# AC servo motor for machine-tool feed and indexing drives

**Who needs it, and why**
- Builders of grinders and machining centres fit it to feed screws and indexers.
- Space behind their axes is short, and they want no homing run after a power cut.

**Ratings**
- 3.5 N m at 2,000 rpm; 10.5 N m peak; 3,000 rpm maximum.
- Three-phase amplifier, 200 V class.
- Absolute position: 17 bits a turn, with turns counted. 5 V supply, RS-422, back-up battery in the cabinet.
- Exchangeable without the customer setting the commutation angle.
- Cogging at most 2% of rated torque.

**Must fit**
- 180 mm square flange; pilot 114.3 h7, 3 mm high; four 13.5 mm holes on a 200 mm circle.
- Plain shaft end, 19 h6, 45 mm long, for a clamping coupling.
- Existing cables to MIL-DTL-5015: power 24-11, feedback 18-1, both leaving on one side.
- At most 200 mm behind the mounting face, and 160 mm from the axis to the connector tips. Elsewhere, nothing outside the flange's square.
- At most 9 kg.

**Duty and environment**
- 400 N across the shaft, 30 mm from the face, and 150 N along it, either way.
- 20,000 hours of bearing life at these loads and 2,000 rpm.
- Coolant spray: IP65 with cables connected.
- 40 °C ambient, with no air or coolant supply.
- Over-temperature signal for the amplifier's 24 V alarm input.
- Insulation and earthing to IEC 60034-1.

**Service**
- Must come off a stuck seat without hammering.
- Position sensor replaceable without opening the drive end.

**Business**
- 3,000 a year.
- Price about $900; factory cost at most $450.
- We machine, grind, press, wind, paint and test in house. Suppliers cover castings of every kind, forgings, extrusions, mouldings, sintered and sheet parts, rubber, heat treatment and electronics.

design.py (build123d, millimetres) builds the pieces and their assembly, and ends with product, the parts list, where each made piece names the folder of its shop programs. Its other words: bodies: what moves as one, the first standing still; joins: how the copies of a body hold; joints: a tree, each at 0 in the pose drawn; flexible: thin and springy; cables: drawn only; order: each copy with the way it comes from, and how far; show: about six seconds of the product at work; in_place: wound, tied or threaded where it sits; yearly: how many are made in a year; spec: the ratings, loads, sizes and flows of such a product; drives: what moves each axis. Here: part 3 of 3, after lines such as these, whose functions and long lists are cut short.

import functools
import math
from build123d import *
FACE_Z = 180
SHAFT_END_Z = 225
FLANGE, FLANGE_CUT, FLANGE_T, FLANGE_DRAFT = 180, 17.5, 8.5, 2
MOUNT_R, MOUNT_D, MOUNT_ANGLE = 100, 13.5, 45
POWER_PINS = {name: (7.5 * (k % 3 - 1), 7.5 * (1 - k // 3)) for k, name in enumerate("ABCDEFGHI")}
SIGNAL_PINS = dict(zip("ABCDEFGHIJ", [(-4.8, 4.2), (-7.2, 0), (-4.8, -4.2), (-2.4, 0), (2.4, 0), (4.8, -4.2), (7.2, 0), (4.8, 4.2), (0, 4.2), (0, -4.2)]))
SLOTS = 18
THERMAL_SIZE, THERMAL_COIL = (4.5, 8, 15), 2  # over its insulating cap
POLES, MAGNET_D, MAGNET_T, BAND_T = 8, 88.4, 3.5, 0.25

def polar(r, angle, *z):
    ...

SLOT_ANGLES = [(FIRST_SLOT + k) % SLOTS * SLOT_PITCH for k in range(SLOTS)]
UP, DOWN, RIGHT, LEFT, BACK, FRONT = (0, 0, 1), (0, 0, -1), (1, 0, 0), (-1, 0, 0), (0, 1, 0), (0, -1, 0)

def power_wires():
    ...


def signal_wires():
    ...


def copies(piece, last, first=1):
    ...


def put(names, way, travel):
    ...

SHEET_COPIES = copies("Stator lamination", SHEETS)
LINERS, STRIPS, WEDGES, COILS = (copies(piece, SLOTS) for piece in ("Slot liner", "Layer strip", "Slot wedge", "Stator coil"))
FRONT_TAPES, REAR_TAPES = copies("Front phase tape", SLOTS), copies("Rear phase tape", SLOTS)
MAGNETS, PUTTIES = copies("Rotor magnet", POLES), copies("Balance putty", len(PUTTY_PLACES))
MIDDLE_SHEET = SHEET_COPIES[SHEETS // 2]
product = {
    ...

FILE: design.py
    "joins": [
        *[[a, b, "glue"] for a, b in zip(SHEET_COPIES, SHEET_COPIES[1:])],  # bonding varnish on the strip, cured in the stack
        *[[sheet, "Front housing-1", "press"] for sheet in SHEET_COPIES],  # shrunk in
        *[[liner, MIDDLE_SHEET, "glue"] for liner in LINERS],
        *[[strip, COILS[(k + 1) % SLOTS], "glue"] for k, strip in enumerate(STRIPS)],
        *[[wedge, COILS[(k + 1) % SLOTS], "glue"] for k, wedge in enumerate(WEDGES)],
        *[[coil, LINERS[(k + 1) % SLOTS], "glue"] for k, coil in enumerate(COILS)],
        *[[tape, coil, "glue"] for tapes in (FRONT_TAPES, REAR_TAPES) for tape, coil in zip(tapes, COILS)],
        ["Thermal switch-1", REAR_TAPES[THERMAL_COIL], "glue"],
        ["Stator pin-1", "Front housing-1", "press"],
        ["Joint dowel-1", "Front housing-1", "press"],
        ["Joint dowel-2", "Rear bracket-1", "press"],
        ["Rotor core-1", "Shaft-1", "press"],
        ["Core key-1", "Shaft-1", "press"],  # a P9 keyway, drawn at the key's width
        *[[magnet, "Rotor core-1", "glue"] for magnet in MAGNETS],
        *[["Magnet band-1", magnet, "glue"] for magnet in MAGNETS],
        *[[putty, "Rotor core-1", "glue"] for putty in PUTTIES],
        ["Front bearing inner ring-1", "Shaft-1", "press"],
        ["Rear bearing inner ring-1", "Shaft-1", "press"],
        ["Circlip-1", "Shaft-1", "snap"],
        ["Front sleeve-1", "Front housing-1", "press"],
        ["Rear sleeve-1", "Rear bracket-1", "press"],
        ["Oil seal-1", "Bearing keeper-1", "press"],  # its rubber case is 0.3 over size, drawn as fitted
        ["Winding socket-1", "Rear bracket-1", "snap"],
        ["Winding plug-1", "Winding socket-1", "snap"],
        ["Grommet-1", "Power box-1", "snap"],
        ["Line socket-1", "Sensor board-1", "solder"],
        ["Head socket-1", "Sensor board-1", "solder"],
        ["Line plug-1", "Line socket-1", "press"],  # both plugs hold by their contacts and a friction lock, and pull out by hand
        ["Head plug-1", "Head socket-1", "press"],
        ["Nameplate-1", "Front housing-1", "glue"],
    ],
    "joints": [{"name": "shaft", "type": "hinge", "on": "frame", "moves": "rotor", "at": [0, 0, FACE_Z], "axis": UP}],
    # 6 x 28 turns a phase give 0.86 N m an ampere when warm: 4.1 A rated, 12.3 A peak; 155 V between lines at 3,000 rpm.
    "drives": [{"joint": "shaft", "by": ["Stator coil-1", "Rotor magnet-1"], "rated": 3.5, "peak": 10.5, "speed": 18000, "brake": False}],
    # Rails. The amplifier stands in the machine's cabinet; it has the breaker and the overload trip, and its stop circuit
    # brakes the motor and then opens the contactor.
    #   three phases, 200 V PWM, 4.1 A, 12.3 A peak: power contacts D, E, F -> 1.25 mm2 leads -> winding socket and plug -> six coils a phase -> star
    #   earth: power contact B -> its strap -> the shell; and B -> 1.5 mm2 lead -> its own screw in the rear bracket -> bare, machined faces -> box and housing
    #   thermal switch, 24 V, 10 mA, to the amplifier's alarm input: power contacts A and C -> winding socket and plug; cap and sleeves insulate it for 4 kV
    #   5 V, 0.2 A, from the amplifier: signal contacts B and A -> line plug -> sensor board -> head plug -> encoder
    #   3.6 V back-up battery in the cabinet, 50 uA: signal contacts C and D -> diode on the board -> the encoder's turn counter
    #   clock in (E, F) and position out (H, G): RS-422 pairs to the board's transceiver. There is no brake and no fan.
    # The twisted pairs are drawn as single wires; the lacing of the leads, and the slack that lies in the power box, are left out
    "cables": power_wires() + signal_wires(),
    "order": [
        {"group": "stator", "steps": [
            {"put": SHEET_COPIES[:1]},
            *[put(sheet, UP, 5) for sheet in SHEET_COPIES[1:]],
            put(LINERS, UP, 40),
            put(STRIPS, UP, 40),  # the inserter really draws each strip and wedge in together with its layer
            put(WEDGES, UP, 40),
            {"put": COILS, "in_place": "wound"},
            {"put": FRONT_TAPES + REAR_TAPES, "in_place": "wound"},
            put("Thermal switch-1", polar(1, SLOT_ANGLES[THERMAL_COIL], 0), 20)]},
        {"group": "rotor", "steps": [
            {"put": ["Shaft-1"]},
            put("Core key-1", RIGHT, 15),
            put("Rotor core-1", DOWN, 120),
            *[put(magnet, polar(1, (k + 0.5) * 360 / POLES, 0), 15) for k, magnet in enumerate(MAGNETS)],  # between the lugs and against the collar
            {"put": ["Magnet band-1"], "in_place": "wound"},  # cured; only then are the poles magnetised
            put(PUTTIES[:2], DOWN, 10),  # balanced in two planes to G2.5, 5 g mm in each
            put(PUTTIES[2:], UP, 10),
            put(["Rear bearing inner ring-1", "Rear bearing outer ring-1"], DOWN, 45)]},
        {"group": "keeper", "steps": [{"put": ["Bearing keeper-1"]}, put("Keeper O-ring-1", DOWN, 10)]},
        {"group": "box", "steps": [{"put": ["Power box-1"]}, put("Grommet-1", LEFT, 10)]},
        {"group": "bracket", "steps": [  # wired and tested on the bench
            {"put": ["Rear bracket-1"]},
            put("Rear sleeve-1", UP, 55),
            put("Wave washer-1", UP, 50),
            put("Joint dowel-2", DOWN, 10),
            put("Winding socket-1", RIGHT, 40),
            put("Earth terminal-1", UP, 45),
            put("Lock washer-1", UP, 45),
            put("Earth screw-1", UP, 50),
            put("Box gasket-1", RIGHT, 10),
            put("@box", RIGHT, 10),
            put(copies("Lock washer", 6, 3), RIGHT, 30),
            put(copies("Box screw", 4), RIGHT, 40),
            put("Power gasket-1", RIGHT, 10),
            put(["Power receptacle shell-1", "Power receptacle insert-1", "Power receptacle earth strap-1", *copies("Power contact", len(POWER_PINS))], RIGHT, 20),
            put(copies("Receptacle screw", 4), RIGHT, 35),
            put("Bracket O-ring-1", UP, 10),
            put("Winding plug-1", LEFT, 12)]},  # it hangs on the stator's leads, and really goes in while the bracket stands 60 mm off the housing
        {"group": "encoder", "steps": [
            {"put": ["Encoder body-1", "Encoder hub-1"]},
            put("Leaf spring-1", UP, 10),
            put(copies("Sensor screw", 2), UP, 12)]},
        {"group": "board", "steps": [{"put": ["Sensor board-1"]}, put(["Line socket-1", "Head socket-1"], DOWN, 10)]},
        {"group": "cover", "steps": [
            {"put": ["Sensor cover-1"]},
            put("Cover O-ring-1", UP, 10),
            put("Signal gasket-1", RIGHT, 10),
            put(["Signal receptacle shell-1", "Signal receptacle insert-1", *copies("Signal contact", len(SIGNAL_PINS))], RIGHT, 20),
            put(copies("Receptacle screw", 8, 5), RIGHT, 35)]},
        {"put": ["Front housing-1"]},
        put("Stator pin-1", DOWN, 65),
        put("@stator", DOWN, 75),
        put("Front sleeve-1", UP, 35),  # into the hub while it is still hot; once all is cold, face, pilot, bearing seat and spigot's bore are turned to size
        put("Joint dowel-1", DOWN, 10),
        put(["Front bearing inner ring-1", "Front bearing outer ring-1"], UP, 30),
        put("@rotor", DOWN, 135),  # on a guide, and pressed into the inner ring, which a tube backs from the front
        put("Circlip-1", UP, 60),
        put("@keeper", UP, 60),
        put(copies("Keeper screw", 4), UP, 20),
        put("Oil seal-1", UP, 55),
        put("@bracket", DOWN, 80),
        put(copies("Bracket bolt", 4), DOWN, 60),
        put("@encoder", DOWN, 25),
        put("Lock washer-2", DOWN, 15),
        put("Hub screw-1", DOWN, 30),  # the flat holds the hub, and the shaft is held at its output end
        put("@board", DOWN, 10),
        put(copies("Sensor screw", 8, 5), DOWN, 15),
        put("Head plug-1", FRONT, 10),
        put(copies("Sensor screw", 4, 3), DOWN, 40),  # direct current locks the rotor on a pole; the head is turned in its slots until it reads zero, and these are tightened
        put("Line plug-1", BACK, 10),
        put("@cover", DOWN, 50),
        put(copies("Cover bolt", 4), DOWN, 35),
        put("Nameplate-1", FRONT, 10),
    ],
    "show": [{"move": {"shaft": 1080}, "seconds": 2}, {"move": {"shaft": 0}, "seconds": 2}, {"move": {"shaft": 90}, "seconds": 0.6},
             {"move": {"shaft": 180}, "seconds": 0.6}, {"move": {"shaft": 0}, "seconds": 0.8}],
    "spec": {
        "grams": 8000,
        "size": [None, FLANGE, SHAFT_END_Z],
        "mates": [["Front housing-1", f"PCD {2 * MOUNT_R}"]],
        "volts": 200, "watts": 730, "ip": 65,
        "loads": [{"on": "Shaft-1", "newtons": 400, "way": RIGHT, "at": [0, 0, SHAFT_END_Z - 15]},
                  {"on": "Shaft-1", "newtons": 150, "way": DOWN, "at": [0, 0, SHAFT_END_Z]},
                  {"joint": "shaft", "newton_metres": 10.5}],
    },
}
